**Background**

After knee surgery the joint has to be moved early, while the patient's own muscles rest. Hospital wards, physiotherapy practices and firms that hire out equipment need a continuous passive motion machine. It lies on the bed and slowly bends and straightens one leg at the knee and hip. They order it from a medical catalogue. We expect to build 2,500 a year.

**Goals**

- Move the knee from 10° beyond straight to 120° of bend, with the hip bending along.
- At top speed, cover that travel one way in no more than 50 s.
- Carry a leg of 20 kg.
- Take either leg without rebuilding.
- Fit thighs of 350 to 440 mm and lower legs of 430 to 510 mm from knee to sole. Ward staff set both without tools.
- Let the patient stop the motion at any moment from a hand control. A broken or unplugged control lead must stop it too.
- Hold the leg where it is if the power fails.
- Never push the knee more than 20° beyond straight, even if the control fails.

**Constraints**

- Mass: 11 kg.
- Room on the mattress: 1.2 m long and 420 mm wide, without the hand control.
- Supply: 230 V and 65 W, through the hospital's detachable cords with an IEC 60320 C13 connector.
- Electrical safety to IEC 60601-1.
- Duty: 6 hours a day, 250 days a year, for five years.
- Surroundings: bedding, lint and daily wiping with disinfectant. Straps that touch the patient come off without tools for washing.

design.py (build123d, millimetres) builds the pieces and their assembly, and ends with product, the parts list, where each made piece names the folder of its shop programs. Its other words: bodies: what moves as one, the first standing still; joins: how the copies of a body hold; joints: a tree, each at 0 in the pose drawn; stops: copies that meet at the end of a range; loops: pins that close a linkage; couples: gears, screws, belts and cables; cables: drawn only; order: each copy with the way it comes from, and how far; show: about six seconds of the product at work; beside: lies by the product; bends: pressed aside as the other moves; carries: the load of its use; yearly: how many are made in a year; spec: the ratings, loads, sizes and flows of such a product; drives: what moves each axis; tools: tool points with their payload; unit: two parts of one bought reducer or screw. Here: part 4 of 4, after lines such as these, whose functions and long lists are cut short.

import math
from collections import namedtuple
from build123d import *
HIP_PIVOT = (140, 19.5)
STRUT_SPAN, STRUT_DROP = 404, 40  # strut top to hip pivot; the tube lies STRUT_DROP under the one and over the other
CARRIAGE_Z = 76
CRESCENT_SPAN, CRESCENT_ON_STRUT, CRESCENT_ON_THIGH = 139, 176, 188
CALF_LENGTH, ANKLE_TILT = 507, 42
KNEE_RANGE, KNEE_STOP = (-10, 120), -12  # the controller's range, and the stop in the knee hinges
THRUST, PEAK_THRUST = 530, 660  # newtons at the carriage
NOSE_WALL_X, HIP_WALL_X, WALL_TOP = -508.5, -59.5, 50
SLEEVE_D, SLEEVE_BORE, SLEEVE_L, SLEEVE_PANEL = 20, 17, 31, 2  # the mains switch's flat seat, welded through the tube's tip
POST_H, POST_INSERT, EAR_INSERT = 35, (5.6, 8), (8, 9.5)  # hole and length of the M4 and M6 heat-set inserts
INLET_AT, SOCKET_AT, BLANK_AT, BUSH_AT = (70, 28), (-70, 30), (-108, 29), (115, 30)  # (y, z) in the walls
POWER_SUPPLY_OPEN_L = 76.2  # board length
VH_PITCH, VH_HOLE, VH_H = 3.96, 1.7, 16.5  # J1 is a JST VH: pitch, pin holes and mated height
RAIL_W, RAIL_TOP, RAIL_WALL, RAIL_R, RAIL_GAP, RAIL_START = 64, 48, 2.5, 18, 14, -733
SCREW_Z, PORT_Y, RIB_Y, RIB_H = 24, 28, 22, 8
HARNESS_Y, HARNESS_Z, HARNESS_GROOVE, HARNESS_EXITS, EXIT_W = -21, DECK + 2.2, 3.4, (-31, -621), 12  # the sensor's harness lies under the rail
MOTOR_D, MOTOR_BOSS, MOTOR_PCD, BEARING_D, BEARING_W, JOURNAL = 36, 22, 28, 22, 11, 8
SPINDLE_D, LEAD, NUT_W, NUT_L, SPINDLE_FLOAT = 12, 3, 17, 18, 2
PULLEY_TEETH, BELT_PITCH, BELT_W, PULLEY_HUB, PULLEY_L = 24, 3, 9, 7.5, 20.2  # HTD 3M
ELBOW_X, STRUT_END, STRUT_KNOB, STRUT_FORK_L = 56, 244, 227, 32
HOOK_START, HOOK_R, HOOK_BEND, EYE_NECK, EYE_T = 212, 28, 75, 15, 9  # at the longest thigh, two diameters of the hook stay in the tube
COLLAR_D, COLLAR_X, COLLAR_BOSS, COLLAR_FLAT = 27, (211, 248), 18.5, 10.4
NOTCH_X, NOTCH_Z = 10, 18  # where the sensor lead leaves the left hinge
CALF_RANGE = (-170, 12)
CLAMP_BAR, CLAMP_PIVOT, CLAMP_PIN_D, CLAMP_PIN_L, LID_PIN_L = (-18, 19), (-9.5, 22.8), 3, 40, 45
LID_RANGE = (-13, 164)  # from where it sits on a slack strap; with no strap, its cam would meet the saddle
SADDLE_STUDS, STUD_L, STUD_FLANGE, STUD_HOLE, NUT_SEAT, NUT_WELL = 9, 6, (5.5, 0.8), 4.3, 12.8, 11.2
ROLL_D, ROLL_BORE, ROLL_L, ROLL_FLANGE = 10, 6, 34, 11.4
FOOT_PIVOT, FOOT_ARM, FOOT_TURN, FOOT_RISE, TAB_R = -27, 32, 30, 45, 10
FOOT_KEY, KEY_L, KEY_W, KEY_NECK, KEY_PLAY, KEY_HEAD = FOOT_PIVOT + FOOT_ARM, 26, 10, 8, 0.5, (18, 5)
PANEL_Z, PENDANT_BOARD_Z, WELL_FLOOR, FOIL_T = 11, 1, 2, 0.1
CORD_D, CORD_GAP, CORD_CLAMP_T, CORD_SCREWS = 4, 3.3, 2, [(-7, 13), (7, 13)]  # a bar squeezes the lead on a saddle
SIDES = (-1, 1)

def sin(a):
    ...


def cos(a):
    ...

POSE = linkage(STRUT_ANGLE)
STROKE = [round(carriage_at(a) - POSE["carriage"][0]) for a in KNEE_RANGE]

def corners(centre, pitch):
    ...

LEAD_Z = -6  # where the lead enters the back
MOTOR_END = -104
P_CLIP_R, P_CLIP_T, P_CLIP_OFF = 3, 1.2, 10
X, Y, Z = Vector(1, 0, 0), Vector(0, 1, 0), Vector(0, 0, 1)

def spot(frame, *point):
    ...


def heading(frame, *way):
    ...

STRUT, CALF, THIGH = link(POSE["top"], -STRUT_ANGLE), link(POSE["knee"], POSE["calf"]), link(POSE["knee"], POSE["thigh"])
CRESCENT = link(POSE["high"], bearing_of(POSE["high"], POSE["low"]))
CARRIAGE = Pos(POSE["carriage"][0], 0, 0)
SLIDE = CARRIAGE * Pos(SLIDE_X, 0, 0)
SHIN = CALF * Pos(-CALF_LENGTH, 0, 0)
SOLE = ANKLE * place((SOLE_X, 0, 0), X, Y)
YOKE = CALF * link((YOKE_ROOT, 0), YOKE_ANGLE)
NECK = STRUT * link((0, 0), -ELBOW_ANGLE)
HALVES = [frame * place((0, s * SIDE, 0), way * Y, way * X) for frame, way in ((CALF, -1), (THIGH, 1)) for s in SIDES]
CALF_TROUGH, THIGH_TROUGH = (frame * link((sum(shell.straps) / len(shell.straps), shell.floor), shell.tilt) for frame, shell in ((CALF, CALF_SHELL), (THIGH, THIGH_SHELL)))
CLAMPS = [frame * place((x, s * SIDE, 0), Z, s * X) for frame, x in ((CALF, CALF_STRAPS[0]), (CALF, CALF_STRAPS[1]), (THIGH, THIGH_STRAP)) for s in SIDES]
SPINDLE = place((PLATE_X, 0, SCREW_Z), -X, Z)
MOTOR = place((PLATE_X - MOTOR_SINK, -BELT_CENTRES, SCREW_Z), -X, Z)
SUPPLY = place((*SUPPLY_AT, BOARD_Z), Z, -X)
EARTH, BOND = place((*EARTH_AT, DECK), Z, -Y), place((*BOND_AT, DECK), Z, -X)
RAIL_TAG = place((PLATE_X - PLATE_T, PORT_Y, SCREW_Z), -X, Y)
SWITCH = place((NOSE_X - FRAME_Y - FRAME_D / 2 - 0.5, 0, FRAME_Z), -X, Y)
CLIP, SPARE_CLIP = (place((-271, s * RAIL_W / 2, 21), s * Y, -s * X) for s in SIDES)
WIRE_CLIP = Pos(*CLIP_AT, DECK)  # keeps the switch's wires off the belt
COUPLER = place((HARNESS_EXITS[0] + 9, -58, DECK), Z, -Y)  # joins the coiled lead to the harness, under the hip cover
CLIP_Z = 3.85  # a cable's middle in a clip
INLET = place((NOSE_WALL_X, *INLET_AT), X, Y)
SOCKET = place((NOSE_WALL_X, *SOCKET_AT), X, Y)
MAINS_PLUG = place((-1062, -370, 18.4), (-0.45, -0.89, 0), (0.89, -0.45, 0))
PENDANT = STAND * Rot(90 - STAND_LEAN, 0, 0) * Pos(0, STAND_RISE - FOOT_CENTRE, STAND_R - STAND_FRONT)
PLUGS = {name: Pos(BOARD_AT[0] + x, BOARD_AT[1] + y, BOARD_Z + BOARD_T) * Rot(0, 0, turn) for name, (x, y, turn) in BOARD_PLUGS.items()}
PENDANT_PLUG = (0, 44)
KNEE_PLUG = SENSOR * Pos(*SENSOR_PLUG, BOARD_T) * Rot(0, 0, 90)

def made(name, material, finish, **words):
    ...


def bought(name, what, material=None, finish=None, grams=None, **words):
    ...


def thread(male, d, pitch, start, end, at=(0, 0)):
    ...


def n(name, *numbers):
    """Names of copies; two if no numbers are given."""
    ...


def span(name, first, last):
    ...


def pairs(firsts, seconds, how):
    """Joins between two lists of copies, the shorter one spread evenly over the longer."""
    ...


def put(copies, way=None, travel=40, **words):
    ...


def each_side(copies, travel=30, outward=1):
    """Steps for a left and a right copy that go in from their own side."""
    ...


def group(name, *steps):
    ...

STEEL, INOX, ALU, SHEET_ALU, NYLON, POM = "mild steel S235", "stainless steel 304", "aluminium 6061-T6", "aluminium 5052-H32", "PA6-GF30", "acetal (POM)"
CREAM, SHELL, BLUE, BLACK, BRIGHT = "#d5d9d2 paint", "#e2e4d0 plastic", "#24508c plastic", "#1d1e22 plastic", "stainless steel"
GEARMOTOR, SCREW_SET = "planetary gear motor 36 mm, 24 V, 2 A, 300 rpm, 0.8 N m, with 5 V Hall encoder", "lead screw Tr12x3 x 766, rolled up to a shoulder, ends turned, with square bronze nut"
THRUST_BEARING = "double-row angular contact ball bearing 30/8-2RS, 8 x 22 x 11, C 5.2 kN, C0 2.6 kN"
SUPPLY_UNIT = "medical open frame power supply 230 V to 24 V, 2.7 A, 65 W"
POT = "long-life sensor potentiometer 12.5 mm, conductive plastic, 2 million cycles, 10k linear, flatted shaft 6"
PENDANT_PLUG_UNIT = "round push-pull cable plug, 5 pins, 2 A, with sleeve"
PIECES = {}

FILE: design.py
for entry in (
    *[made(name, STEEL, CREAM) for name in ("Frame tube", "Switch sleeve", "End plate", "Horn")], made("Hip fork", "cast steel", CREAM),
    *[made(name, "steel DC01", CREAM) for name in ("Nose pan", "Hip pan")],
    *[made(name, "rubber NR", "black rubber") for name in ("Nose mat", "Hip mat", "Buffer", "Friction washer")],
    *[made(name, "ABS V0", BLUE) for name in ("Nose cover", "Hip cover")],
    made("Rail", "aluminium 6063-T6", "anodised aluminium"), made("Clamp pad", "aluminium 6063-T6", "aluminium"), made("Slot lip", "rubber EPDM", "#ddd6c8 rubber"),
    made("Drive plate", ALU, "aluminium"), made("End block", ALU, "aluminium"), made("Bearing keeper", INOX, BRIGHT), made("Slide", POM, "white plastic"),
    *[made(name, "FR4", "green circuit board") for name in ("Motor board", "Sensor board", "Pendant board")],
    made("Carriage lug", "stainless steel 1.4462", BRIGHT),  # duplex, as it holds up the leg
    *[made(name, INOX, BRIGHT) for name in ("Crescent boss", "Strut tube", "Strut neck", "Strut fork", "Strut hook", "Strut eye", "Calf tube", "Thigh tube",
                                            "Strut lug", "Yoke", "Yoke cheek", "Thigh bow", "Calf slider")],
    *[made(name, "stainless steel 303", BRIGHT) for name in ("Hip pin", "Clevis pin", "Foot pin", "Pivot washer", "Knee bush")],
    *[made(name, NYLON, BLACK) for name in ("Strut collar", "Calf hinge", "Thigh hinge", "Hinge cover", "Y junction", "Strap clamp")],
    made("Clamp lid", "PA6", BLACK),
    *[made(name, "fabric", "#eef0f4 fabric") for name in ("Upper calf strap", "Lower calf strap", "Thigh strap", "Foot strap", "Loop tape", "Hook tape", "Hook tab")],
    made("Strap roll", "PP", "white plastic"),
    *[made(name, "ABS", SHELL) for name in ("Calf shell", "Thigh shell", "Foot shell")],
    *[made(name, ALU, "#1d1e22 anodised aluminium") for name in ("Ankle block", "Ankle disc")],
    *[made(name, SHEET_ALU, "#cfd4da paint") for name in ("Crescent", "Ankle bow", "Pendant holder")], made("Sole plate", ALU, "#cfd4da paint"),
    made("Foot guide", ALU, "aluminium"), made("Foot key", "aluminium 6063-T6", "aluminium"),
    *[made(name, "ABS", "#bcc4c2 plastic") for name in ("Pendant front", "Pendant back")],
    made("Keypad", "silicone", "#1c4a8c rubber"), made("Front foil", "PET", "clear"), made("Cord clamp", INOX, BRIGHT),
    *[made(name, INOX, BRIGHT) for name in ("Stand cradle", "Stand leg", "Stand tie")],
    *[bought(name, what) for name, what in (
        ("Clip stud", "STUD M4x10"), ("Clip nut", "ISO4032 M4"), ("Pan screw", "ISO7380 M4x8"), ("Plate screw", "ISO4762 M5x30"), ("Motor screw", "ISO4762 M3x12"),
        ("Set screw", "ISO4026 M4x5"), ("Board screw", "ISO7045 M3x6"), ("Standoff", "STANDOFF M3x8"), ("Earth stud", "STUD M4x10"), ("Earth nut", "ISO4032 M4"),
        ("Lug dowel", "ISO2338 4x40"), ("Ankle dowel", "ISO2338 4x12"), ("Short tapping screw", "TAPPING 2.9x9.5"))],
    *[bought(name, what, INOX, BRIGHT) for name, what in (
        ("Rail screw", "ISO7380 M5x25"), ("Clevis screw", "ISO7380 M5x8"), ("Pivot screw", "ISO10642 M5x10"), ("Guide screw", "ISO10642 M5x14"), ("Saddle nut", "ISO4032 M4"),
        ("Ankle bolt", "ISO7380 M6x70"))],
    *[bought(name, THRUST_BEARING, "bearing steel 100Cr6", "steel", grams) for name, grams in (("Bearing outer ring", 15), ("Bearing inner ring", 5))],
    bought("Saddle stud", "weld stud ISO 13918 PT M4 x 6", INOX, BRIGHT, 0.7, threads=[thread(True, 4, 0.7, 2, STUD_L)]),
    bought("Cover insert", "knurled heat-set insert M4 x 8, for hole 5.6", "brass", "brass", 1, threads=[thread(False, 4, 0.7, 0, -POST_INSERT[1])]),
    bought("Knob insert", "knurled heat-set insert M6 x 9.5, headed, for hole 8", "brass", "brass", 2.6, threads=[thread(False, 6, 1, 1, -EAR_INSERT[1])]),
    bought("Collar insert", "knurled mould-in insert M6 x 8, flange 11", "brass", "brass", 2.7, threads=[thread(False, 6, 1, COLLAR_BOSS, COLLAR_FLAT)]),
    bought("Cover screw", "countersunk thread-forming screw 3 x 12 for plastics", INOX, BRIGHT, 0.6, threads=[thread(True, 3, -1.3, -1.5, -12)]),
    bought("Cover post", "hexagon standoff M4 x 35, male and female", "brass", "nickel", 11, threads=[thread(False, 4, 0.7, 0, 9), thread(True, 4, 0.7, POST_H, POST_H + 6)]),
    bought("Gearbox", GEARMOTOR, "steel and zinc", "steel", 152, threads=[thread(False, 3, 0.5, 0, -7, at) for at in corners((0, 0), (MOTOR_PCD * cos(45),) * 2)]),
    bought("Motor", GEARMOTOR, "zinc steel", "grey zinc steel", 232), bought("Motor shaft", GEARMOTOR, "steel C45", "steel", 11),
    bought("Spindle", SCREW_SET, "steel C45", "steel", 500), bought("Spindle nut", SCREW_SET, "phosphor bronze", "bronze", 27),
    *[bought(name, f"timing pulley HTD 3M, 24 teeth, 9 mm belt, bore 8, {kind}", "aluminium 6061", "aluminium", grams,
             threads=[{"male": False, "d": 4, "pitch": 0.7, "from": [4, 0, PULLEY_HUB / 2], "to": [8, 0, PULLEY_HUB / 2]}])
      for name, kind, grams in (("Spindle pulley", "flanged", 14), ("Motor pulley", "without flanges", 12))],
    bought("Belt", "timing belt round-tooth 3 mm, 9 wide, endless, 177 long, 59 teeth", "rubber", "black rubber", 3.5, flexible=True),
    bought("Spindle circlip", "shaft circlip DIN 471 8 x 0.8", "spring steel", "blackened steel", 0.2, flexible=True),
    bought("Knee circlip", "shaft circlip DIN 471 10 x 1", "spring steel", "blackened steel", 0.4, flexible=True),
    *[bought(name, f"solid hinge pin 3 h9 x {length}, knurled 3.2 at one end", INOX, BRIGHT, grams) for name, length, grams in (("Clamp pin", CLAMP_PIN_L, 2.2), ("Lid pin", LID_PIN_L, 2.5))],
    bought("Pilot pin", "slotted spring pin ISO 8752 3 x 12", "stainless spring steel 301", BRIGHT, 0.4),
    bought("Knee shim", "shim ring DIN 988 10 x 16 x 0.3", "spring steel", "steel", 0.3),
    bought("Bush", "flanged plain bush 8 x 10 x 5.5, flange 15, plastic", POM, "dark grey plastic", 0.4),
    bought("Rivet", "stainless blind rivet 4 x 10, dome, grip 4.5 to 6.5", INOX, BRIGHT, 1.4, set=True),
    bought("Glider", "ribbed telescope glide plug for tube 16 x 1.5 in 20 x 1.5", POM, "white plastic", 4),
    bought("Tube plug", "tube end plug for tube dia. 20 x 1-2", "LDPE", BLACK, 1.8),
    bought("Strut knob", "knurled knob 32 with stud M6 x 10", "PA6 and steel", BLACK, 14, threads=[thread(True, 6, 1, 0, -10)]),
    bought("Calf knob", "knurled knob 32 with stud M6 x 25", "PA6 and steel", BLACK, 16, threads=[thread(True, 6, 1, 0, -25)]),
    bought("Ankle knob", "knurled knob 40 with bush M6", "PA6 and brass", BLACK, 22, threads=[thread(False, 6, 1, 0, 14.5)]),
    bought("Wing screw", "plastic wing screw 36 with stud M6 x 16", "PA6 and steel", BLACK, 9, threads=[thread(True, 6, 1, 0, -16)]),
    bought("Supply board", SUPPLY_UNIT, "circuit board", "green circuit board", 13.5), bought("Supply transformer", SUPPLY_UNIT, "ferrite and copper wire", "yellow tape", 60),
    bought("Supply capacitors", SUPPLY_UNIT, "aluminium, sleeved", "black sleeve", 22), bought("Supply connectors", SUPPLY_UNIT, "nylon", "white nylon", 2),
    *[bought(name, f"JST XH header and keyed plug, {pins} pins, 3 A", "PA6", "white plastic", 0.3 * pins)
      for name, pins in (("Power plug", 2), ("Sensor plug", 3), ("Encoder plug", 4), ("Bus plug", 5))],
    bought("Supply plug", "JST VH header and latched plug, 2 pins, 3.96 mm pitch, 10 A", "PA6", "white plastic", 1.5),
    bought("Lead coupler", "wire-to-wire socket and plug, 3 pins, 3 A, keyed and latched, on a self-adhesive base", "PA6", "black plastic", 1.6),
    bought("Earth tag", "ring terminal M4, 1.5 mm2", "copper", "tin", 0.8), bought("Rail tag", "ring terminal M5, 1.5 mm2", "copper", "tin", 0.9),
    bought("Mains inlet", "IEC appliance inlet C14, 10 A, with two 1 A slow fuses, snap-in, 1.5 mm panel", "PA6", "black plastic", 17),
    bought("Cord connector", "IEC 60320 C13 connector, 10 A, moulded on the mains cord", "PVC", "black plastic", 25),
    bought("Mains plug", "mains plug CEE 7/7, 16 A, moulded on the mains cord", "PVC", "black plastic", 40),
    bought("Mains switch", "round rocker switch, hole 15, on-off, 3 A 250 V", "PA6", "black plastic", 3),
    bought("Lead socket", "round push-pull panel socket, 5 pins, 2 A, M12 x 1", "brass", "nickel", 10, threads=[thread(True, 12, 1, 0, -7)]),
    bought("Socket nut", "panel nut M12 x 1", "brass", "nickel", 2, threads=[thread(False, 12, 1, 0, 3)]),
    bought("Lead plug", PENDANT_PLUG_UNIT, "brass", "nickel", 16), bought("Plug sleeve", PENDANT_PLUG_UNIT, "TPE", "black rubber", 2),
    bought("Hole plug", "hole plug 12", "PA6", "black plastic", 0.6), bought("Cord bush", "strain relief bushing, hole 12, round cord 3.5", "PA6", "black plastic", 1.5),
    bought("Wire clip", "nylon P-clip 6 mm, for M4", "PA6", "white plastic", 0.6), bought("Cable tie", "cable tie 2.5 x 100, cut short", "PA6", "white plastic", 0.1),
    bought("Cord grip", "rubber grommet, hole 9, cable 4", "rubber", "#b4bab4 rubber", 0.6),
    bought("Lead clip", "self-adhesive cable clip, cable 4", "PA6", "white plastic", 1.5),
    bought("Knee sensor", POT, "zinc steel", "zinc steel", 6), bought("Sensor shaft", POT, "aluminium", "aluminium", 1.4),
    bought("Display", "graphic LCD module 128 x 64 dots, backlit, SPI, 5 V 60 mA", "glass", "#dbe6ff plastic", 20),
):
    PIECES.update(entry)

STRAP_COPIES, TAPES = ["Upper calf strap-1", "Lower calf strap-1", "Thigh strap-1"], ["Loop tape-1", "Hook tape-1", "Hook tab-1"]
BODIES = {
    "base": ["Frame tube-1"],
    "spindle": ["Spindle-1", "Bearing inner ring-1", "Spindle circlip-1", "Spindle pulley-1", "Set screw-1"],
    "motor shaft": ["Motor shaft-1", "Motor pulley-1", "Set screw-2"],
    "carriage": ["Slide-1", "Spindle nut-1", "Carriage lug-1", *n("Lug dowel"), "Bush-7"],
    "lower struts": [*n("Strut hook"), *n("Strut eye"), *n("Glider"), *span("Bush", 1, 4)],
    "upper struts": [*n("Strut tube"), *n("Strut neck"), *n("Strut fork"), *n("Strut collar"), *n("Collar insert"), *n("Strut knob"), *n("Clamp pad", 1, 2, 7, 8), *n("Crescent boss"),
                     *n("Clevis pin"), *n("Clevis screw"), *n("Pivot washer", 3, 4), *n("Pivot screw", 3, 4)],
    "calf frame": [*n("Calf tube"), *n("Strut lug"), *n("Bush", 5, 6), *n("Y junction"), "Yoke-1", *n("Yoke cheek"), *n("Rivet", 5, 6), "Clevis pin-3", "Clevis screw-3", *n("Knob insert"),
                   *n("Calf knob"), *n("Calf hinge"), *n("Hinge cover"), *span("Cover screw", 1, 4), *n("Rivet"), "Sensor board-1", "Knee sensor-1", "Cable tie-1", *n("Short tapping screw"),
                   "Sensor plug-2", *span("Clamp pad", 3, 6), *span("Saddle stud", 1, 8), *span("Saddle nut", 1, 8), *span("Strap clamp", 1, 4), *span("Clamp pin", 1, 4),
                   *span("Lid pin", 1, 4), *STRAP_COPIES[:2], *span("Strap roll", 1, 4), "Calf shell-1"],
    "thigh frame": [*n("Thigh tube"), *n("Tube plug"), "Thigh bow-1", *n("Thigh hinge"), *n("Hinge cover", 3, 4), *span("Cover screw", 5, 8), *n("Rivet", 3, 4), *n("Knee bush"),
                    *n("Knee shim"), *n("Knee circlip"), "Sensor shaft-1", *n("Crescent boss", 3, 4), *n("Pivot washer", 5, 6), *n("Pivot screw", 5, 6), *n("Strap clamp", 5, 6),
                    *span("Saddle stud", 9, 12), *span("Saddle nut", 9, 12), *n("Clamp pin", 5, 6), *n("Lid pin", 5, 6), "Thigh strap-1", *n("Strap roll", 5, 6), "Thigh shell-1"],
    "crescents": [*n("Crescent"), *span("Bush", 8, 11)],
    "calf sliders": [*n("Calf slider"), *n("Glider", 3, 4), *n("Ankle block")],
    "ankle bow": ["Ankle bow-1", *n("Ankle disc"), *n("Friction washer"), *n("Ankle dowel"), *n("Ankle bolt"), *n("Ankle knob")],
    "foot guide": ["Foot guide-1", "Foot key-1", "Foot pin-1", "Guide screw-1", "Wing screw-1"],
    "foot": ["Sole plate-1", "Foot shell-1", "Foot strap-1", *TAPES, "Pendant holder-1", *span("Short tapping screw", 3, 5), *n("Cover screw", 9, 10)],
    **{f"lid {k}": [f"Clamp lid-{k}"] for k in range(1, 7)},
}

# The frames are TIG welded; the frame tube, pans and horns are powder coated as one. Pivot and set screws, saddle nuts and ankle bolts get thread locker.
# The saddle studs are shot on in a jig by capacitor discharge, which leaves the tube's bore smooth; their nuts get 0.6 N m.
# The spindle and the rail's ribs are greased. A strut's stop pad is laid in its window with glue on its back, and is bedded in the collar as that is glued on.
JOINS = [
    *pairs(["End plate-1", "Nose pan-1", "Hip pan-1", "Switch sleeve-1"], ["Frame tube-1"], "weld"), *pairs([*n("Horn"), "Hip pan-1"], ["End plate-1"], "weld"),
    *pairs(n("Hip fork"), n("Horn"), "weld"),
    *pairs(n("Strut eye"), n("Strut hook"), "weld"), *pairs(n("Strut neck"), n("Strut tube"), "weld"), *pairs(n("Strut fork"), n("Strut neck"), "weld"),
    *pairs(span("Crescent boss", 1, 4), n("Strut tube") + n("Thigh tube"), "weld"), *pairs(n("Strut lug"), n("Calf tube"), "weld"),
    *pairs(span("Saddle stud", 1, 12), [*n("Calf tube", 1, 2, 1, 2), *n("Thigh tube")], "weld"),
    *pairs(n("Yoke cheek"), ["Yoke-1"], "weld"), *pairs(["Thigh bow-1"], n("Thigh tube"), "weld"), *pairs(["Stand cradle-1", "Stand tie-1"], ["Stand leg-1"], "weld"),
    ["Nose mat-1", "Nose pan-1", "glue"], ["Hip mat-1", "Hip pan-1", "glue"], ["Lead coupler-1", "Hip pan-1", "glue"], *pairs(n("Lead clip") + n("Slot lip"), ["Rail-1"], "glue"),
    *pairs(span("Cover insert", 1, 6), ["Nose cover-1"] * 4 + ["Hip cover-1"] * 2, "press"), *pairs([*span("Standoff", 1, 8), *n("Earth stud"), "Clip stud-1"], ["Nose pan-1"], "press"),
    ["Bearing outer ring-1", "Drive plate-1", "press"], ["Bearing inner ring-1", "Spindle-1", "press"], *pairs(n("Buffer"), ["Bearing keeper-1", "End block-1"], "glue"),
    *pairs(span("Pilot pin", 1, 4), ["Rail-1"], "press"), *pairs(span("Pilot pin", 1, 4), ["Drive plate-1", "End block-1"], "press"),
    ["Spindle circlip-1", "Spindle-1", "snap"], *pairs(n("Knee circlip"), n("Knee bush"), "snap"), *pairs(n("Lug dowel"), ["Slide-1"], "press"),
    *pairs(["Mains inlet-1", "Hole plug-1"], ["Nose pan-1"], "snap"), ["Mains switch-1", "Switch sleeve-1", "snap"], ["Cord connector-1", "Mains inlet-1", "press"],
    ["Lead plug-1", "Lead socket-1", "press"], *pairs(["Cord bush-1", "Hole plug-2"], ["Hip pan-1"], "snap"), ["Cord grip-1", "Pendant back-1", "snap"], ["Front foil-1", "Pendant front-1", "glue"],
    *pairs(["Supply plug-1", "Power plug-1", "Bus plug-1", "Sensor plug-1", "Encoder plug-1"], ["Motor board-1"], "solder"), *pairs(["Bus plug-2", "Display-1"], ["Pendant board-1"], "solder"),
    *pairs(["Knee sensor-1", "Sensor plug-2"], ["Sensor board-1"], "solder"),
    *pairs(span("Bush", 1, 12), [*n("Strut eye", 1, 1, 2, 2), *n("Strut lug"), "Carriage lug-1", *n("Crescent", 1, 2, 1, 2), "End block-1"], "press"),
    *pairs(span("Glider", 1, 4), n("Strut hook") + n("Calf slider"), "press"), *pairs(n("Tube plug"), n("Thigh tube"), "press"),
    *pairs(n("Strut collar"), n("Strut tube"), "glue"), *pairs(n("Strut collar"), n("Collar insert"), "overmould"), *pairs(n("Knob insert"), n("Y junction"), "press"),
    *pairs(n("Y junction"), n("Calf tube"), "glue"), *pairs(span("Clamp pad", 3, 6), n("Calf tube"), "glue"), *pairs(n("Clamp pad", 7, 8), n("Strut collar"), "glue"),
    *pairs(n("Knee bush"), n("Thigh hinge"), "press"), *pairs(n("Ankle block"), n("Calf slider"), "glue"),
    *pairs(span("Rivet", 1, 6), n("Calf hinge") + n("Thigh hinge") + n("Y junction"), "stake"),
    *pairs(span("Clamp pin", 1, 6) + span("Lid pin", 1, 6), 2 * span("Strap clamp", 1, 6), "press"),
    *pairs(span("Strap roll", 1, 6), STRAP_COPIES, "snap"), *pairs(TAPES, ["Foot strap-1"], "sew"),
    *pairs(n("Ankle dowel"), n("Ankle disc"), "press"), ["Pendant back-1", "Stand cradle-1", "rests"],
]


def joint(name, kind, on, moves, frame, at, axis=(0, 1, 0), **words):
    return {"name": name, "type": kind, "on": on, "moves": moves, "at": spot(frame, *at), "axis": heading(frame, *axis), **words}


WORLD, ORIGIN = Location(), (0, 0, 0)
# At 120 degrees and the longest thigh, the foot unit clears the rail by 4.9 or more at every calf length, height and turn, with the toes from 25 up
# to 45 down. One tick longer, the pendant holder would clear the rail by 2.5 and the wing screw the lips by 2.3, and with a calf over 540 a pointed
# or turned foot could meet the rail.
FITTED = {"thigh length": 0, "calf length": 0, "ankle": ANKLE_TILT, "foot height": 15}
JOINTS = [
    # The controller's range at this thigh length. It follows the knee sensor; over all thigh lengths the carriage uses 625 of the rail
    joint("carriage", "slide", "base", "carriage", SLIDE, (0, 0, SCREW_Z), (1, 0, 0), range=STROKE, after={"thigh length": 0}),
    joint("spindle", "hinge", "base", "spindle", SPINDLE, ORIGIN, (0, 0, 1)),
    joint("motor", "hinge", "base", "motor shaft", MOTOR, ORIGIN, (0, 0, 1)),
    joint("hip", "hinge", "base", "lower struts", WORLD, (HIP_PIVOT[0], 0, HIP_PIVOT[1])),
    # The scale's six ticks, 105 of the strut, stand for thighs of 460 down to 310; it is drawn at its longest
    joint("thigh length", "slide", "lower struts", "upper struts", STRUT, (STRUT_KNOB, 0, -STRUT_DROP), (-1, 0, 0), range=[-125, 0], holds_by=["Clamp pad-1", "Strut hook-1"]),
    joint("strut top", "hinge", "upper struts", "calf frame", STRUT, ORIGIN),
    joint("knee", "hinge", "calf frame", "thigh frame", CALF, ORIGIN),
    joint("crescent", "hinge", "upper struts", "crescents", STRUT, (CRESCENT_ON_STRUT, 0, -STRUT_DROP)),
    # 388 to 570 from knee to sole. For calves down to 250 the rolls are pushed out of the calf straps, which frees the shell;
    # the ankle bow swings round, and the foot is refitted on its other face
    joint("calf length", "slide", "calf frame", "calf sliders", SHIN, ORIGIN, (-1, 0, 0), range=CALF_RANGE, holds_by=["Y junction-1", "Calf slider-1"]),
    joint("ankle", "hinge", "calf sliders", "ankle bow", SHIN, ORIGIN, range=[-70, 210], holds_by=["Friction washer-1", "Ankle block-1"]),
    joint("foot rotation", "hinge", "ankle bow", "foot guide", SOLE, (0, FOOT_PIVOT, 0), (0, 0, 1), range=[-FOOT_TURN, FOOT_TURN], holds_by=["Wing screw-1", "Ankle bow-1"]),
    joint("foot height", "slide", "foot guide", "foot", SOLE, (0, FOOT_KEY, 0), range=[0, FOOT_RISE], holds_by=["Foot key-1", "Sole plate-1"]),
    *[joint(f"lid {k}", "hinge", "calf frame" if k < 5 else "thigh frame", f"lid {k}", at, (0, *CLAMP_PIVOT), (1, 0, 0), range=LID_RANGE,
            holds_by=[f"Clamp lid-{k}", STRAP_COPIES[(k - 1) // 2]]) for k, at in enumerate(CLAMPS, 1)],
]

UP, DOWN, HIPWARD, NOSEWARD = (0, 0, 1), (0, 0, -1), (1, 0, 0), (-1, 0, 0)
KNEEWARD, FOOTWARD, CALF_UP, CALF_DOWN = (heading(CALF, *way) for way in (HIPWARD, NOSEWARD, UP, DOWN))
THIGH_OUT, THIGH_UP, THIGH_DOWN = (heading(THIGH, *way) for way in (HIPWARD, UP, DOWN))
STRUT_OUT, STRUT_IN, FACE, REAR, INSTEP, UNDERFOOT = (heading(frame, *way) for frame, ways in ((STRUT, (HIPWARD, NOSEWARD)), (PENDANT, (UP, DOWN)), (SOLE, (UP, DOWN))) for way in ways)
LEFT, RIGHT = (0, -1, 0), (0, 1, 0)


def strut_steps(k, s):
    out, back = (0, s, 0), (0, -s, 0)
    return [
        group(f"hook {k}", put(f"Strut hook-{k}"), put(f"Strut eye-{k}", heading(STRUT, cos(HOOK_BEND), 0, -sin(HOOK_BEND))), put(f"Bush-{2 * k - 1}", back), put(f"Bush-{2 * k}", out),
              group(f"collar {k}", put(f"Collar insert-{k}"), put(f"Strut collar-{k}", back)), put(f"@collar {k}", STRUT_IN, 60), put(f"Glider-{k}", STRUT_IN)),
        group(f"strut {k}", put(f"Strut tube-{k}"), put(f"Strut neck-{k}", STRUT_IN), put(f"Strut fork-{k}", heading(NECK, *NOSEWARD)), put(f"Crescent boss-{k}", out),
              # The collar waits on the hook until the glider has passed the windows and the pads lie in them
              put(f"Clamp pad-{k}", out), put(f"Clamp pad-{k + 6}", back),
              put(f"@hook {k}", STRUT_OUT, 60, aside={f"Clamp pad-{k}": [0, 15 * s, 0], f"Clamp pad-{k + 6}": [0, -15 * s, 0]}), put(f"Strut knob-{k}", out))]


def calf_steps(k, s):
    out, back = (0, s, 0), (0, -s, 0)
    return [
        group(f"slider {k}", put(f"Calf slider-{k}"), put(f"Glider-{k + 2}", KNEEWARD)), group(f"junction {k}", put(f"Y junction-{k}"), put(f"Knob insert-{k}", back)),
        group(f"hinge {k}", put(f"Thigh hinge-{k}"), put(f"Knee bush-{k}", RIGHT), put(f"Knee shim-{k}", LEFT), put(f"Calf hinge-{k}", LEFT), put(f"Knee circlip-{k}", LEFT)),
        group(f"calf side {k}", put(f"Calf tube-{k}"), put(f"Strut lug-{k}", CALF_DOWN), put(n("Saddle stud", 2 * k - 1, 2 * k, 2 * k + 3, 2 * k + 4), CALF_UP),
              put(f"Bush-{k + 4}", out), put(f"@slider {k}", FOOTWARD, 100),
              *each_side(n("Clamp pad", 2 * k + 1, 2 * k + 2)), put(f"@junction {k}", FOOTWARD, 300), put(f"Ankle block-{k}", FOOTWARD), put(f"Calf knob-{k}", out),
              put(f"@hinge {k}", KNEEWARD), put(f"Rivet-{k}", CALF_DOWN))]


def clamp_steps(first, last, up):
    """The pins go in from the cheek that has no ear."""
    return [put(span("Strap clamp", first, last), up), put(span("Saddle nut", 2 * first - 1, 2 * last), up), put(span("Clamp lid", first, last), up),
            *[put([f"Clamp pin-{k}", f"Lid pin-{k}"], heading(CLAMPS[k - 1], -1, 0, 0), LID_PIN_L + 1) for k in range(first, last + 1)]]


ORDER = [
    put("Frame tube-1"), put("Switch sleeve-1", NOSEWARD), put("Nose pan-1", HIPWARD, 830), put("Hip pan-1", HIPWARD, 80), put("End plate-1", HIPWARD), put(n("Horn"), HIPWARD),
    put(n("Hip fork"), HIPWARD), put([*span("Standoff", 1, 8), *n("Earth stud"), "Clip stud-1"], DOWN), put(["Nose mat-1", "Hip mat-1"], DOWN), put("Mains switch-1", NOSEWARD),
    put(["Mains inlet-1", "Lead socket-1", "Hole plug-1"], HIPWARD), put("Socket nut-1", NOSEWARD, 14), put(["Cord bush-1", "Hole plug-2"], NOSEWARD),
    put([*n("Earth tag"), "Wire clip-1", "Lead coupler-1"], UP), put([*n("Earth nut"), "Clip nut-1"], UP),
    group("carriage", put("Carriage lug-1"), put("Bush-7", LEFT), put("Slide-1", DOWN), put(n("Lug dowel"), LEFT, 50), put("Spindle nut-1", DOWN)),
    group("spindle", put("@carriage"), put("Spindle-1", HIPWARD, 260), group("keeper", put("Bearing keeper-1"), put("Buffer-1", HIPWARD)), put("@keeper", NOSEWARD, 60),
          group("bearing", put("Drive plate-1"), put(["Bearing outer ring-1", "Bearing inner ring-1"], HIPWARD)), put("@bearing", NOSEWARD), put("Spindle circlip-1", NOSEWARD)),
    group("drive", put("Rail-1"), put(n("Pilot pin"), NOSEWARD), put(n("Pilot pin", 3, 4), HIPWARD), put("@spindle", NOSEWARD, 750), put("Rail tag-1", NOSEWARD),
          put(n("Plate screw"), NOSEWARD), *[put(lip, HIPWARD, 720) for lip in n("Slot lip")],
          group("end block", put("End block-1"), put("Bush-12", NOSEWARD), put("Buffer-2", NOSEWARD)), put("@end block", HIPWARD), put(["Gearbox-1", "Motor-1", "Motor shaft-1"], HIPWARD),
          put(span("Motor screw", 1, 4), NOSEWARD), put(["Spindle pulley-1", "Motor pulley-1"], NOSEWARD), put(n("Set screw"), UP), *each_side(n("Lead clip")),
          put("Belt-1", in_place="wound")),  # the endless belt is slipped over the pulleys, and the motor is shifted to tension it
    put("@drive", UP, 90), put(n("Rail screw"), HIPWARD), put(n("Pan screw", 7, 8), DOWN),
    group("motor board", put("Motor board-1"), put(["Supply plug-1", "Power plug-1", "Bus plug-1", "Sensor plug-1", "Encoder plug-1"], UP)),
    put("@motor board", UP, 60), put(["Supply board-1", "Supply transformer-1", "Supply capacitors-1", "Supply connectors-1"], UP, 60), put(span("Board screw", 1, 8), UP),
    group("nose cover", put("Nose cover-1"), put(span("Cover insert", 1, 4), DOWN), put(span("Cover post", 1, 4), DOWN)),
    group("hip cover", put("Hip cover-1"), put(n("Cover insert", 5, 6), DOWN), put(n("Cover post", 5, 6), DOWN)),
    put("@nose cover", UP, 100), put("@hip cover", UP, 70), put(span("Pan screw", 1, 6), DOWN),
    *[step for k, s in zip((1, 2), SIDES) for step in strut_steps(k, s) + calf_steps(k, s)],
    group("thigh", put("Thigh bow-1"), put(n("Thigh tube"), THIGH_UP), *each_side(n("Crescent boss", 3, 4)), put(span("Saddle stud", 9, 12), THIGH_UP),
          put(n("Tube plug"), THIGH_OUT)),
    group("sensor", put("Sensor board-1"), put(["Knee sensor-1", "Sensor shaft-1"], RIGHT), put("Sensor plug-2", RIGHT)),
    group("leg frame", put("Yoke-1"), put(n("Yoke cheek"), heading(YOKE, *NOSEWARD)), put("@calf side 1", heading(YOKE, *HIPWARD)), put("@calf side 2", heading(YOKE, *HIPWARD)),
          put(n("Rivet", 5, 6), heading(YOKE, *DOWN)), put("@thigh", THIGH_OUT), put(n("Rivet", 3, 4), THIGH_DOWN), put("Cable tie-1", in_place="tied"), put("@sensor", LEFT),
          put(n("Short tapping screw"), LEFT),
          put(n("Hinge cover"), LEFT), put(n("Hinge cover", 3, 4), RIGHT), put(span("Cover screw", 1, 4), LEFT), put(span("Cover screw", 5, 8), RIGHT)),
    put("@strut 1", UP), put("@strut 2", UP), *each_side(n("Hip pin"), outward=-1), *each_side(n("Pivot washer")), *each_side(n("Pivot screw")),
    put("@leg frame", UP, 60), *each_side(n("Clevis pin"), outward=-1), put("Clevis pin-3", RIGHT), *each_side(span("Clevis screw", 1, 3)),
    *[group(f"crescent {k}", put(f"Crescent-{k}"), put(n("Bush", k + 7, k + 9), (0, -s, 0))) for k, s in zip((1, 2), SIDES)], *each_side(["@crescent 1", "@crescent 2"]),
    *each_side(span("Pivot washer", 3, 6)), *each_side(span("Pivot screw", 3, 6)),
    *clamp_steps(1, 4, CALF_UP), *clamp_steps(5, 6, THIGH_UP),
    put("Calf shell-1", CALF_UP, 110), put("Thigh shell-1", THIGH_UP, 110), *[put(strap, in_place="threaded") for strap in STRAP_COPIES],
    put(span("Strap roll", 1, 4), KNEEWARD, ROLL_L), put(n("Strap roll", 5, 6), THIGH_OUT, 110),
    group("sole", put("Sole plate-1"), put("Foot key-1", INSTEP), put("Foot shell-1", INSTEP), put("Pendant holder-1", UNDERFOOT),
          put([*span("Short tapping screw", 3, 5), *n("Cover screw", 9, 10)], UNDERFOOT, 20)),
    group("foot", put("Ankle bow-1"), put("Foot pin-1", UNDERFOOT), put("Foot guide-1", INSTEP), put("Guide screw-1", INSTEP), put("@sole", INSTEP, 150),
          put("Wing screw-1", UNDERFOOT), *each_side(n("Ankle disc")), *each_side(n("Ankle dowel"), 14, -1)),
    put("@foot", UP, 200), put(n("Friction washer"), UP), *each_side(n("Ankle bolt"), 72, -1), *each_side(n("Ankle knob")),
    group("foot strap", put("Foot strap-1"), *[put(copy, heading(SOLE, 0, 1, 0)) for copy in TAPES]), put("@foot strap", in_place="threaded"),
    group("pendant board", put("Pendant board-1"), put("Display-1", FACE), put("Bus plug-2", REAR)),
    group("pendant back", put("Pendant back-1"), put("Cord grip-1", heading(PENDANT, 0, -1, 0)), put("Cord clamp-1", FACE), put(n("Short tapping screw", 10, 11), FACE)),
    group("pendant", put("Pendant front-1"), put("Keypad-1", REAR), put("@pendant board", REAR), put("@pendant back", REAR), put(span("Short tapping screw", 6, 9), REAR),
          put("Front foil-1", FACE)),
    group("stand", put("Stand cradle-1"), put("Stand leg-1", REAR), put("Stand tie-1", REAR), put("@pendant", heading(PENDANT, 0, 1, 0), 110)), put("@stand", UP),
    put(["Lead plug-1", "Plug sleeve-1"], HIPWARD), put("Cord connector-1", HIPWARD), put("Mains plug-1", UP),
]


def stop(frame, point, way):
    """A place on a cable's way where its direction is given."""
    return spot(frame, *point), heading(frame, *way)


def coil(line, radius, turns):
    """The stops of a coiled lead round a line, four to a turn."""
    axis, count = Edge.make_spline([Vector(p) for p in line]), 4 * turns
    across = [axis.tangent_at(k / count).cross(Z).normalized() for k in range(count + 1)]
    spokes = [u * cos(90 * k) + axis.tangent_at(k / count).cross(u) * sin(90 * k) for k, u in enumerate(across)]
    return [stop(WORLD, axis.position_at(k / count) + u * radius, (axis.tangent_at(k / count).cross(u) * 2 * math.pi * radius + axis.tangent_at(k / count) * axis.length / turns).normalized())
            for k, u in enumerate(spokes)]


def cable(d, colour, stops, bodies=()):
    """A stop is a point, or a point and a direction. The first stops lie on `bodies`, the others on the base."""
    points = [Vector(*(s[0] if len(s) == 2 else s)) for s in stops]
    ways = [s[1] if len(s) == 2 else heading(WORLD, *((points[k + 1] - points[k]).normalized() + (points[k] - points[k - 1]).normalized()).normalized()) for k, s in enumerate(stops)]
    return {"d": d, "finish": f"{colour} rubber", "through": [[body, spot(WORLD, *p), way] for body, p, way in zip([*bodies, *["base"] * len(stops)], points, ways)]}


def plug_pin(name, pin=0):
    """Where a wire enters an XH plug of the motor board."""
    return stop(PLUGS[name], (1.25 * pin, 0.5, 9.8), DOWN)


def supply_pin(end, pin, way):
    return stop(SUPPLY, (end * (POWER_SUPPLY_OPEN_L / 2 - 3), pin * 3.96, 11), way)


def over_rail(x):
    return [((x, s * 26, RAIL_TOP + 2), LEFT) for s in (1, -1)]


SENSOR_COIL = coil([(-136, -165, 260), (-129, -164, 210), (-109, -156, 145), (-94, -134, 85), (-84, -119, 50)], 5.5, 30)
PENDANT_COIL = coil([(x, y, 9.6) for x, y in ((-376, -211), (-409, -218), (-441, -237), (-457, -274), (-454, -323), (-436, -370), (-424, -402))], 7.5, 40)
HARNESS_IN, HARNESS_OUT = HARNESS_EXITS

# 230 V: mains cord, inlet with a 1 A fuse in each pole, switch in the live core (two double-insulated wires, in a screwed clip), supply.
#   The earth wire goes to its own stud on the steel frame; from a second stud a wire bonds the drive plate, and by its screws the rail.
# 24 V, 2.7 A: supply to J1 of the motor board, and through relay K1 to its DRV8871 bridge, which drives the motor from J2 and limits it to 2.45 A.
#   J1 is a JST VH, on wires of 0.5 mm2; J2 to J5 are JST XH, each with another number of pins, so that no lead fits another's header.
# 5 V, 0.1 A: regulator on the motor board, for its controller, the knee sensor (J4, harness and coiled lead), the motor's encoder (J5) and the pendant (J3, coiled lead).
# The knee's angle is checked against the encoder's count; a difference of 3 degrees, or an open core, which reads out of range, stops the drive.
# The pendant's STOP key is a break contact on a core of its own. The key, a broken core or a pulled plug clears a latch, and K1 drops until START is pressed.
# Both controllers read that core through 100k, so neither can hold it high. A watchdog clears the latch too, 0.3 s at most after either one hangs.
CABLES = [
    cable(6.5, "black", [stop(INLET, (5.2, 0, 59), UP), (-425, 92, 30), (-432, 135, 39), (-470, 185, 22), (-560, 215, 3.3), (-720, 185, 3.3), (-812, 85, 3.3), (-847, -15, 3.3),
                         (-945, -165, 3.3), (-1013, -279, 4), stop(MAINS_PLUG, (0, 0, -42), UP)]),
    cable(3, "brown", [stop(INLET, (-3, 7, -32), DOWN), (-562, 62, 30), (-590, 49, 12), ((-620, 47, 8), NOSEWARD), ((-700, 47, 8), NOSEWARD),
                       *[stop(WIRE_CLIP, (x, -P_CLIP_OFF - 1.5, P_CLIP_R + P_CLIP_T), NOSEWARD) for x in (12, -5)], (-774, 32, 14), (-780, 13, 22), stop(SWITCH, (0, -3.5, -SLEEVE_L), UP),
                       stop(SWITCH, (0, -3.5, -19), UP)]),
    cable(3, "brown", [stop(SWITCH, (0, 3.5, -19), DOWN), stop(SWITCH, (0, 3.5, -SLEEVE_L), DOWN), (-780, 14, 15), (-776, 35, 10),
                       *[stop(WIRE_CLIP, (x, 1.5 - P_CLIP_OFF, P_CLIP_R + P_CLIP_T), HIPWARD) for x in (-5, 12)], ((-700, 50.5, 8), HIPWARD), ((-645, 50.5, 8), HIPWARD), (-606, 50.5, 34),
                       (-590, 62, 42), supply_pin(-1, 1, DOWN)]),
    cable(2, "blue", [stop(INLET, (-3, -7, -32), DOWN), (-556, 70, 25), (-573, 80, 35), supply_pin(-1, -1, DOWN)]),
    cable(2, "#9cc020", [stop(INLET, (8, 0, -32), DOWN), (-556, 81, 19), (-562, 90, 8.5), stop(EARTH, (16, 0, 2), NOSEWARD)]),
    cable(2, "#9cc020", [stop(BOND, (16, 0, 2), HIPWARD), (-750, 65, 14), (-752, 56, 22), stop(RAIL_TAG, (16, 0, 2), NOSEWARD)]),
    *[cable(1.8, colour, [supply_pin(1, pin, UP), (-666, 80 - 4 * pin, 35 + pin), (-710 - 2 * pin, 56, 45 + pin), *over_rail(-720 - 2 * pin), (-700, -47 - 2 * pin, 45), (-645, -50 - 2 * pin, 45),
                          (-616, -59 - 2 * pin, 42), stop(PLUGS["J1"], (pin * VH_PITCH / 2, 0, VH_H), DOWN)]) for colour, pin in (("red", -1), ("black", 1))],

    cable(1.6, "red", [stop(MOTOR, (11.3, 0, MOTOR_END - 3), DOWN), (-616, -68, 36), plug_pin("J2", 1)]),
    cable(1.6, "black", [stop(MOTOR, (-11.3, 0, MOTOR_END - 3), DOWN), (-621, -62, 16), (-619, -76, 28), (-611, -77, 33), plug_pin("J2", -1)]),
    cable(2.6, "grey", [stop(MOTOR, (0, -9, MOTOR_END), DOWN), (-624, -72, 27), (-620, -86, 34), (-611, -90, 35), plug_pin("J5")]),
    cable(3, "grey", [stop(SOCKET, (0, 0, -12), DOWN), (-531, -71, 31), plug_pin("J3")]),
    # The sensor lead's coil hangs free between the knee and the base; its stops are given on the nearest bodies
    cable(3.5, "black", [stop(KNEE_PLUG, (0, 0.5, 9.8), UP), spot(HALVES[0], NOTCH_X, 8, 8), *[stop(HALVES[0], (NOTCH_X, y, NOTCH_Z), RIGHT) for y in (18, 30)], *SENSOR_COIL,
                         *[((HIP_WALL_X + x, -BUSH_AT[0], BUSH_AT[1]), HIPWARD) for x in (-6, 8)], (-30, -108, 22), (-22, -90, 11), stop(COUPLER, (12, 0, 4.5), NOSEWARD)],
          ["calf frame"] * 4 + ["upper struts"] * (len(SENSOR_COIL) * 3 // 4)),
    cable(3, "black", [stop(COUPLER, (-12, 0, 4.5), NOSEWARD), ((HARNESS_IN + 4, -RAIL_W / 2, HARNESS_Z), RIGHT), ((HARNESS_IN - EXIT_W / 2, HARNESS_Y, HARNESS_Z), NOSEWARD),
                       ((HARNESS_OUT + EXIT_W / 2, HARNESS_Y, HARNESS_Z), NOSEWARD), ((HARNESS_OUT - 4, -RAIL_W / 2, HARNESS_Z), LEFT), (-619, -43, 18),
                       (-610, -44, 35), (-598, -47, 36), plug_pin("J4")]),
    cable(CORD_D, "#b4bab4", [stop(SOCKET, (0, 0, 63), UP), (-400, -64, 24), (-335, -43, 21), *[stop(CLIP, (x, 0, CLIP_Z), HIPWARD) for x in (-8, 8)], (-228, -70, 38), (-211, -120, 40),
                         (-213, -160, 33), (-228, -201, 5), (-257, -242, 2), (-308, -257, 2), (-345, -240, 2), (-362, -216, 5), *PENDANT_COIL, (-410, -435, 3), (-385, -472, 2), (-367, -492, 3),
                         *[stop(PENDANT, (0, y, LEAD_Z), RIGHT) for y in (-3, 17)], spot(PENDANT, 0, 33, -11), stop(PENDANT, (*PENDANT_PLUG, PENDANT_BOARD_Z - 9.8), (0, 0.8, 0.6))]),
]

product = {
    "name": "K1 knee and hip passive motion machine",
    "yearly": 2500,
    "pieces": PIECES,
    "bodies": BODIES,
    "joins": JOINS,
    "joints": JOINTS,
    # At any thigh length the knee hinges stop 2 degrees past the controller's range. The peak thrust and a 20 kg leg then put 64 N m on them:
    # 820 N on each of the four dogs, 30 MPa on its flank.
    "stops": [{"joint": "knee", "at": round(KNEE_STOP - POSE["calf"] + POSE["thigh"], 2), "between": ["Calf hinge-1", "Thigh hinge-1"]}],
    "loops": [{"between": ["calf frame", "carriage"], "at": spot(CARRIAGE, 0, 0, CARRIAGE_Z), "axis": [0, 1, 0]},
              {"between": ["crescents", "thigh frame"], "at": spot(CRESCENT, *ORIGIN), "axis": [0, 1, 0]}],
    "couples": [{"follows": "spindle", "drive": "carriage", "ratio": 360 / LEAD, "between": ["Spindle-1", "Spindle nut-1"], "unit": True},
                {"follows": "motor", "drive": "spindle", "between": ["Motor pulley-1", "Spindle pulley-1"], "belt": "Belt-1"}],
    # 0.8 N m (1.0 at the bridge's limit) at 300 rpm into a 3 mm lead; belt 95%, greased screw 42%: 668 N at the nut. The screw locks itself.
    # The thrust acts 52 above the ribs and tilts the slide, whose ends bear 62 apart; greased (0.15), they take 20%.
    # Lifting 20 kg from -10 degrees at the longest thigh asks 480 N, the most in the stroke, and 587 N at the nut.
    # The spindle's bearing takes the 835 N of the bridge's limit with a static safety of 4.
    "drives": [{"joint": "carriage", "by": ["Gearbox-1", "Motor shaft-1"], "rated": THRUST, "peak": PEAK_THRUST, "speed": 15}],
    "tools": [{"on": "Calf shell-1", "at": spot(CALF_TROUGH, *ORIGIN), "payload_kg": 20}],
    "carries": [{"on": ["Calf shell-1"], "newtons": 200}],
    "bends": [[lip, "Carriage lug-1"] for lip in n("Slot lip")],  # the lips are drawn shut, as they are made, also where the lug parts them
    "cables": CABLES,
    "order": ORDER,
    "show": [{"move": {"carriage": 0, "thigh length": -50, "calf length": -90, "ankle": 20, "foot rotation": 20}, "seconds": 0.8},
             {"move": {"carriage": 0, **FITTED, "foot rotation": 0}, "seconds": 0.8},
             *[{"move": {"thigh length": 0, "carriage": to}, "seconds": seconds} for to, seconds in ((STROKE[1], 2.2), (STROKE[0], 2.6), (0, 0.5))]],
    "beside": ["Stand cradle-1", "Mains plug-1"],
    "spec": {"grams": 11000, "volts": 230, "watts": 65,
             "work": [{"drive": "carriage", "by": "motor", "out": "knee", "travel": KNEE_RANGE[1] - KNEE_RANGE[0], "rated": THRUST}]},
}
